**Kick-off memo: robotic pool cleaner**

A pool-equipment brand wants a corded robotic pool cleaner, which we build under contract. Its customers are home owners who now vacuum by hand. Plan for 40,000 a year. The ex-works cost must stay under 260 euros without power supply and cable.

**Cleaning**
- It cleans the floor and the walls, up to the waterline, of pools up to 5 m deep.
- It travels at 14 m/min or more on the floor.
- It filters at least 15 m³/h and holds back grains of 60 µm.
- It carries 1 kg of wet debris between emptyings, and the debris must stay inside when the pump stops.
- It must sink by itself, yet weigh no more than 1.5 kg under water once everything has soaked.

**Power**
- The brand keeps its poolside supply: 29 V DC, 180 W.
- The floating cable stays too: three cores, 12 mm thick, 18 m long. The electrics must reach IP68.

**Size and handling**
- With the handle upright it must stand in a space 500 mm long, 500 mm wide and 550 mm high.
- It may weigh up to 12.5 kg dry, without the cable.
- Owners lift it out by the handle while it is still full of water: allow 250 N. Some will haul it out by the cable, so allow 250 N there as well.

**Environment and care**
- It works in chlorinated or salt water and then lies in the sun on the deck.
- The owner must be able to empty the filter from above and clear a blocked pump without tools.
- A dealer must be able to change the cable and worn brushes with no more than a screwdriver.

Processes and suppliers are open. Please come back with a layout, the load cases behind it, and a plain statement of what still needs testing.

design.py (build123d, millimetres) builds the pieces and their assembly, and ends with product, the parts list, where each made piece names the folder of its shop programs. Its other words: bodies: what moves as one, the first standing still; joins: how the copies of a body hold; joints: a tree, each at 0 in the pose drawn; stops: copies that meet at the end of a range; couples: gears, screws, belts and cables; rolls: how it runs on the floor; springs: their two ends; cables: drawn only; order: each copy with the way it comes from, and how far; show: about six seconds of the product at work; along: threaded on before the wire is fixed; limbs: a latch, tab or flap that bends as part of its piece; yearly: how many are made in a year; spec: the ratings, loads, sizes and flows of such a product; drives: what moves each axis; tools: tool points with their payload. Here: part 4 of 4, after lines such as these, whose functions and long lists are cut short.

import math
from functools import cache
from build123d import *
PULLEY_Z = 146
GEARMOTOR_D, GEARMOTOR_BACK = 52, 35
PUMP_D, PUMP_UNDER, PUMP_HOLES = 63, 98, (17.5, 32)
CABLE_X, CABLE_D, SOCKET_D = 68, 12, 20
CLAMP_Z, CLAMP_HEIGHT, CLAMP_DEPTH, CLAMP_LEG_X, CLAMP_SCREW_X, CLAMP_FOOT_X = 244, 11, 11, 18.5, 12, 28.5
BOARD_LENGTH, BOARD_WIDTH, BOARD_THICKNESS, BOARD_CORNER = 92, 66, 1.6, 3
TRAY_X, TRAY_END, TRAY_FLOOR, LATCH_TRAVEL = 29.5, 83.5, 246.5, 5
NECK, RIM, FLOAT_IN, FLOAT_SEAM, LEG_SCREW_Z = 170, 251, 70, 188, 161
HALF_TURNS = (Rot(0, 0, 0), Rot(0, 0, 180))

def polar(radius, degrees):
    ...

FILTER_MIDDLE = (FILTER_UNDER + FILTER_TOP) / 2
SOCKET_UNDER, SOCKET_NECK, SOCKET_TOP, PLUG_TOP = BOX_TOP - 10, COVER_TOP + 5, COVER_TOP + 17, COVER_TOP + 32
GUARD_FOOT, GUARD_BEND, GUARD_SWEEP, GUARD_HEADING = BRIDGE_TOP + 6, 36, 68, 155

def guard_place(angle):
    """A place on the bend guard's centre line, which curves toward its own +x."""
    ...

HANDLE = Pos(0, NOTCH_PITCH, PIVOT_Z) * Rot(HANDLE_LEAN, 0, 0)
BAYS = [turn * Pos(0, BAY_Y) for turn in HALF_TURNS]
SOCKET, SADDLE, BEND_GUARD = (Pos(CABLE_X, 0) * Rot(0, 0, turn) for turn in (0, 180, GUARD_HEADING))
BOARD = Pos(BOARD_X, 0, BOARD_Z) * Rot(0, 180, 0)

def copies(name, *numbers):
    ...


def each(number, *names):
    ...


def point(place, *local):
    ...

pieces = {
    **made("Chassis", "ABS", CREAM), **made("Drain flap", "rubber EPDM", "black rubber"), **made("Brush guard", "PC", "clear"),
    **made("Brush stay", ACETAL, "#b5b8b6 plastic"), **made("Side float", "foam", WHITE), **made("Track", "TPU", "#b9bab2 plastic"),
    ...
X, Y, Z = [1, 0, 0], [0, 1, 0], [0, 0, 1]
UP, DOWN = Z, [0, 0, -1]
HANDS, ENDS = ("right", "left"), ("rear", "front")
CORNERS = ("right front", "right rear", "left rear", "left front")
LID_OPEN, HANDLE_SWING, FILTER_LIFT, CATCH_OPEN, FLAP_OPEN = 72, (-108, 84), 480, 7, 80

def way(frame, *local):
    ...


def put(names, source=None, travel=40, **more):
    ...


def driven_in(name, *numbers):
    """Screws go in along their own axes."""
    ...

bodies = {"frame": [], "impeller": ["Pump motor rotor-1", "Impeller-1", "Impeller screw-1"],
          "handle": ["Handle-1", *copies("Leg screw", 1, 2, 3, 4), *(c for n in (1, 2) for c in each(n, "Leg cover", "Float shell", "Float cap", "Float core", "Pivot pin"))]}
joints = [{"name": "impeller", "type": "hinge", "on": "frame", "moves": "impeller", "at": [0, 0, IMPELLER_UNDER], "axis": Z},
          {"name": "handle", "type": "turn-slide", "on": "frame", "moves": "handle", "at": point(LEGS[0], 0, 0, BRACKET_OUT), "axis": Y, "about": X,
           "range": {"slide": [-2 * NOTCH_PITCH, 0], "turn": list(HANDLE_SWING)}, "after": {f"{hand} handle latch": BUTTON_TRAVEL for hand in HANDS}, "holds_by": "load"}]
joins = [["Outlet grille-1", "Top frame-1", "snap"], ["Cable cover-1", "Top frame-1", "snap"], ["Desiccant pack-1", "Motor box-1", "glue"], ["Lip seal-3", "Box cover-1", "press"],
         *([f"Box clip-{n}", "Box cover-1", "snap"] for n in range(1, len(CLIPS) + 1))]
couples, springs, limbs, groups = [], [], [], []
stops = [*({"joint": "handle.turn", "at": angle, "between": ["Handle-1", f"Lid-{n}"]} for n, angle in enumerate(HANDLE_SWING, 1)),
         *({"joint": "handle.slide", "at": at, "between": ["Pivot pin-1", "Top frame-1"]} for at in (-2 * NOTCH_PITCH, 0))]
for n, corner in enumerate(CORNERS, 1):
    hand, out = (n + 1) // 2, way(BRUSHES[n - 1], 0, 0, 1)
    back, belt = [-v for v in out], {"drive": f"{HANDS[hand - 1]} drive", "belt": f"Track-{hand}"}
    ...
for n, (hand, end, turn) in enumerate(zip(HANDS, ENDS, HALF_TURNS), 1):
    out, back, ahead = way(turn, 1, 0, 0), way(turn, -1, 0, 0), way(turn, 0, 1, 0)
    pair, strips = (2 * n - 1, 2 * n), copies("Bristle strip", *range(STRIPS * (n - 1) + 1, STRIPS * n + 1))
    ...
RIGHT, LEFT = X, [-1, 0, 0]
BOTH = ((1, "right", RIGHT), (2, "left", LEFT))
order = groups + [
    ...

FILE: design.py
    *(put(f"@{end} lid", way(turn, 0, 1, 0), 190) for end, turn in zip(ENDS, HALF_TURNS)), put(copies("Lid lattice", 1, 2), DOWN, 60), *driven_in("Lattice screw"),
    *(put(f"Brush guard-{n}", path=[[0, 0, -4], way(turn, 0, 90, 0)]) for n, turn in enumerate(HALF_TURNS, 1)), *driven_in("Guard screw"),
    put("@rear brush", DOWN, 80), put("@front brush", DOWN, 80), *driven_in("Stay screw"), put(copies("Track", 1, 2), in_place="wound"),
    *(put(copies(name, 2 * n - 1, 2 * n), out, 45) for n, _, out in BOTH for name in ("Guide roller", "Side float")),
    *(put(f"@{hand} side", out, 45) for _, hand, out in BOTH), *driven_in("Roller post screw"), *driven_in("Arm screw"),
]

# Board plugs: where each lead ends on the control board
PLUGS = {"supply": (-12, 27), "right drive": (0, -27), "left drive": (-22, -27), "pump": (-39, 19)}


def lead(d, finish, *stations):
    return {"d": d, "finish": finish, "through": [["frame", list(at), list(heading)] for at, heading in stations]}


def plug(name, aside=0):
    return point(BOARD, PLUGS[name][0], PLUGS[name][1] + aside, BOARD_THICKNESS + 9), UP

# Rails
#   29 V, 6.2 A   from the 180 W poolside supply through the floating cable, plug and socket (10 A) to J1 (10 A) and a 7 A fuse
#   5 V, 0.5 A  step-down converter U1, for the Hall sensors and the pump's gate driver
#   3.3 V, 0.1 A  regulator U2, for the controller U6 and the gyroscope and tilt sensor U7, which are on the board
# Loads and inputs
#   Right and left gearmotor, 1.2 A, 3 A at peak: bridges U3 and U4, pulsed to 24 V and limited to 3 A; five-core leads to J2 and J3 (3 A)
#   Their Hall sensors: inputs of U6, through the same leads
#   Pump motor, 4 A, 8 A at peak: transistor Q1 with diode and shunt, which comparator U8 turns off at 8 A for the rest of each pulse; two wires to J4 (10 A)
#   Commands come through the cable's third core. There is no brake, fan or stop button on the robot: the supply's switch cuts
#   all drives, and U6 stops them on a stall or a dry pump, which it reads from the shunts, or when its own sensor finds the box over 70 C.
# Load on the 29 V rail, which is each motor's current times its duty
#   All at rated load: (4 + 2 x 1.2) x 0.83 = 5.3 A
#   Peak torque is for starts and stalls, where a winding needs only its own drop: the pump 8 A x 0.8 ohm (duty 0.22), a gearmotor 3 A x 4 ohm (duty 0.41)
#   Pump running, both tracks stalled: 3.3 + 2 x 1.25 = 5.8 A. All three at peak: 1.8 + 2 x 1.25 = 4.3 A. In between U6 eases the pump to stay under 6 A.
cables = [
    # The floating cable is 18 m long and has a swivel; only its first length is drawn
    lead(CABLE_D, "#1f56c8 plastic", ((CABLE_X, 0, PLUG_TOP - 8), UP), ((CABLE_X, 0, CLAMP_Z), UP), *((point(BEND_GUARD * guard_place(a), 0, 0, 0), way(BEND_GUARD * guard_place(a), 0, 0, 1)) for a in (0, 34, GUARD_SWEEP)),
         ((8, 62, 299), (-0.4, 0.83, -0.38)), ((-30, 170, 225), (-0.3, 0.75, -0.58)), ((-112, 330, 97), (-0.42, 0.78, -0.45)), ((-260, 560, CABLE_D / 2), (-0.55, 0.83, 0))),
    lead(4, "red plastic", ((CABLE_X, 5, SOCKET_UNDER - 2), Y), ((58, 29, 172), (-0.8, 0.55, -0.25)), ((25, 34.8, 166), LEFT), ((-25, 34.8, 160), LEFT),
         ((-54, 31, 158), (-0.96, -0.28, 0)), plug("supply")),
    # Each gearmotor's lead lies in a loop under it, long enough for the cover to be held 110 higher, with the pump motor clear of the box
    lead(4, "black plastic", ((GEARMOTOR_BACK + 4, 0, PULLEY_Z - 17), DOWN), ((52, 12, 108), (0.7, 0.6, -0.4)), ((73, 19, 103), X), ((90, 0, 103), (0, -1, 0)), ((74, -22, 104), (-0.9, -0.4, 0.1)),
         ((40, -34, 116), (-0.9, -0.1, 0.4)), ((0, -35, 131), (-0.95, 0, 0.3)), ((-64, -34, 148), (-0.9, 0.1, 0.4)), plug("right drive")),
    lead(4, "black plastic", ((-GEARMOTOR_BACK - 4, 0, PULLEY_Z - 17), DOWN), ((-49, 14, 110), (-0.6, 0.75, -0.3)), ((-72, 28, 104), LEFT), ((-92, 4, 103), (0, -1, 0)),
         ((-76, -23, 103), (0.9, -0.4, 0)), ((-50, -29, 121), UP), ((-55, -29, 155), UP), plug("left drive")),
    lead(2, "red plastic", ((*polar(PUMP_D / 2 + 5, 45), PUMP_UNDER + 14), UP), ((0, 34, 140), (-0.9, 0, 0.4)), ((-30, 26, 154), (-0.7, -0.4, 0.6)), plug("pump", 2)),
    lead(2, "black plastic", ((*polar(PUMP_D / 2 + 5, 225), PUMP_UNDER + 14), UP), ((-33, -8, 123), Y), ((-33, 10, 124), (-0.1, 0.9, 0.4)), ((-36, 21, 146), UP), plug("pump", -2)),
]

product = {
    "name": "Robotic pool cleaner",
    "yearly": 40000,
    "pieces": pieces,
    "bodies": bodies,
    "joins": joins,
    "joints": joints,
    "stops": stops,
    "couples": couples,
    "springs": springs,
    "limbs": limbs,
    "drives": [*({"joint": f"{hand} drive", "by": each(n, "Gearmotor case", "Gearmotor output"), "rated": 2.5, "peak": 6, "speed": 390} for n, hand, _ in BOTH),
               {"joint": "impeller", "by": ["Pump motor case-1", "Pump motor rotor-1"], "rated": 0.25, "peak": 0.5, "speed": 16800}],
    "tools": [{"on": f"Filter frame-{n}", "at": point(bay, 0, 0, FILTER_MIDDLE), "payload_kg": 0.5} for n, bay in enumerate(BAYS, 1)],  # wet debris
    "rolls": {"along": [0, -1, 0], "wheels": [[f"{corner} brush", f"Brush mat-{n}"] for n, corner in enumerate(CORNERS, 1)], "driven_by": "right front brush"},
    "cables": cables,
    "order": order,
    "show": [{"move": {"right drive": 360, "left drive": 360, "impeller": -2160}, "seconds": 2, "steady": True},
             {"move": {"right drive": 0, "left drive": 0, "impeller": -4320, "handle.turn": -50}, "seconds": 2, "steady": True},
             {"move": {"front latch": LATCH_TRAVEL}, "seconds": 0.4}, {"move": {"front lid": LID_OPEN}, "seconds": 1}, {"move": {"front filter": 120}, "seconds": 1}],
    "spec": {"size": [438, 436, 474], "grams": 11000, "volts": 29, "watts": 180, "ip": 68,
             "work": [{"drive": f"{hand} drive", "by": "motor", "out": f"{hand} front brush", "newtons": 1800, "rated": 2500} for hand in HANDS],
             "loads": [{"on": "Handle-1", "newtons": 250, "way": UP, "at": point(HANDLE, 0, 0, NECK + 2)},  # lifted out full of water
                       # or hauled out by its cable, which the two halves of the clamp share
                       *({"on": half, "newtons": 125, "way": UP, "at": [CABLE_X, y, CLAMP_Z]} for half, y in (("Cable saddle-1", 5), ("Cable bridge-1", -5))),
                       {"in": "Motor box-1", "bar": 0.5}]},  # 5 m of water, which presses from outside
}
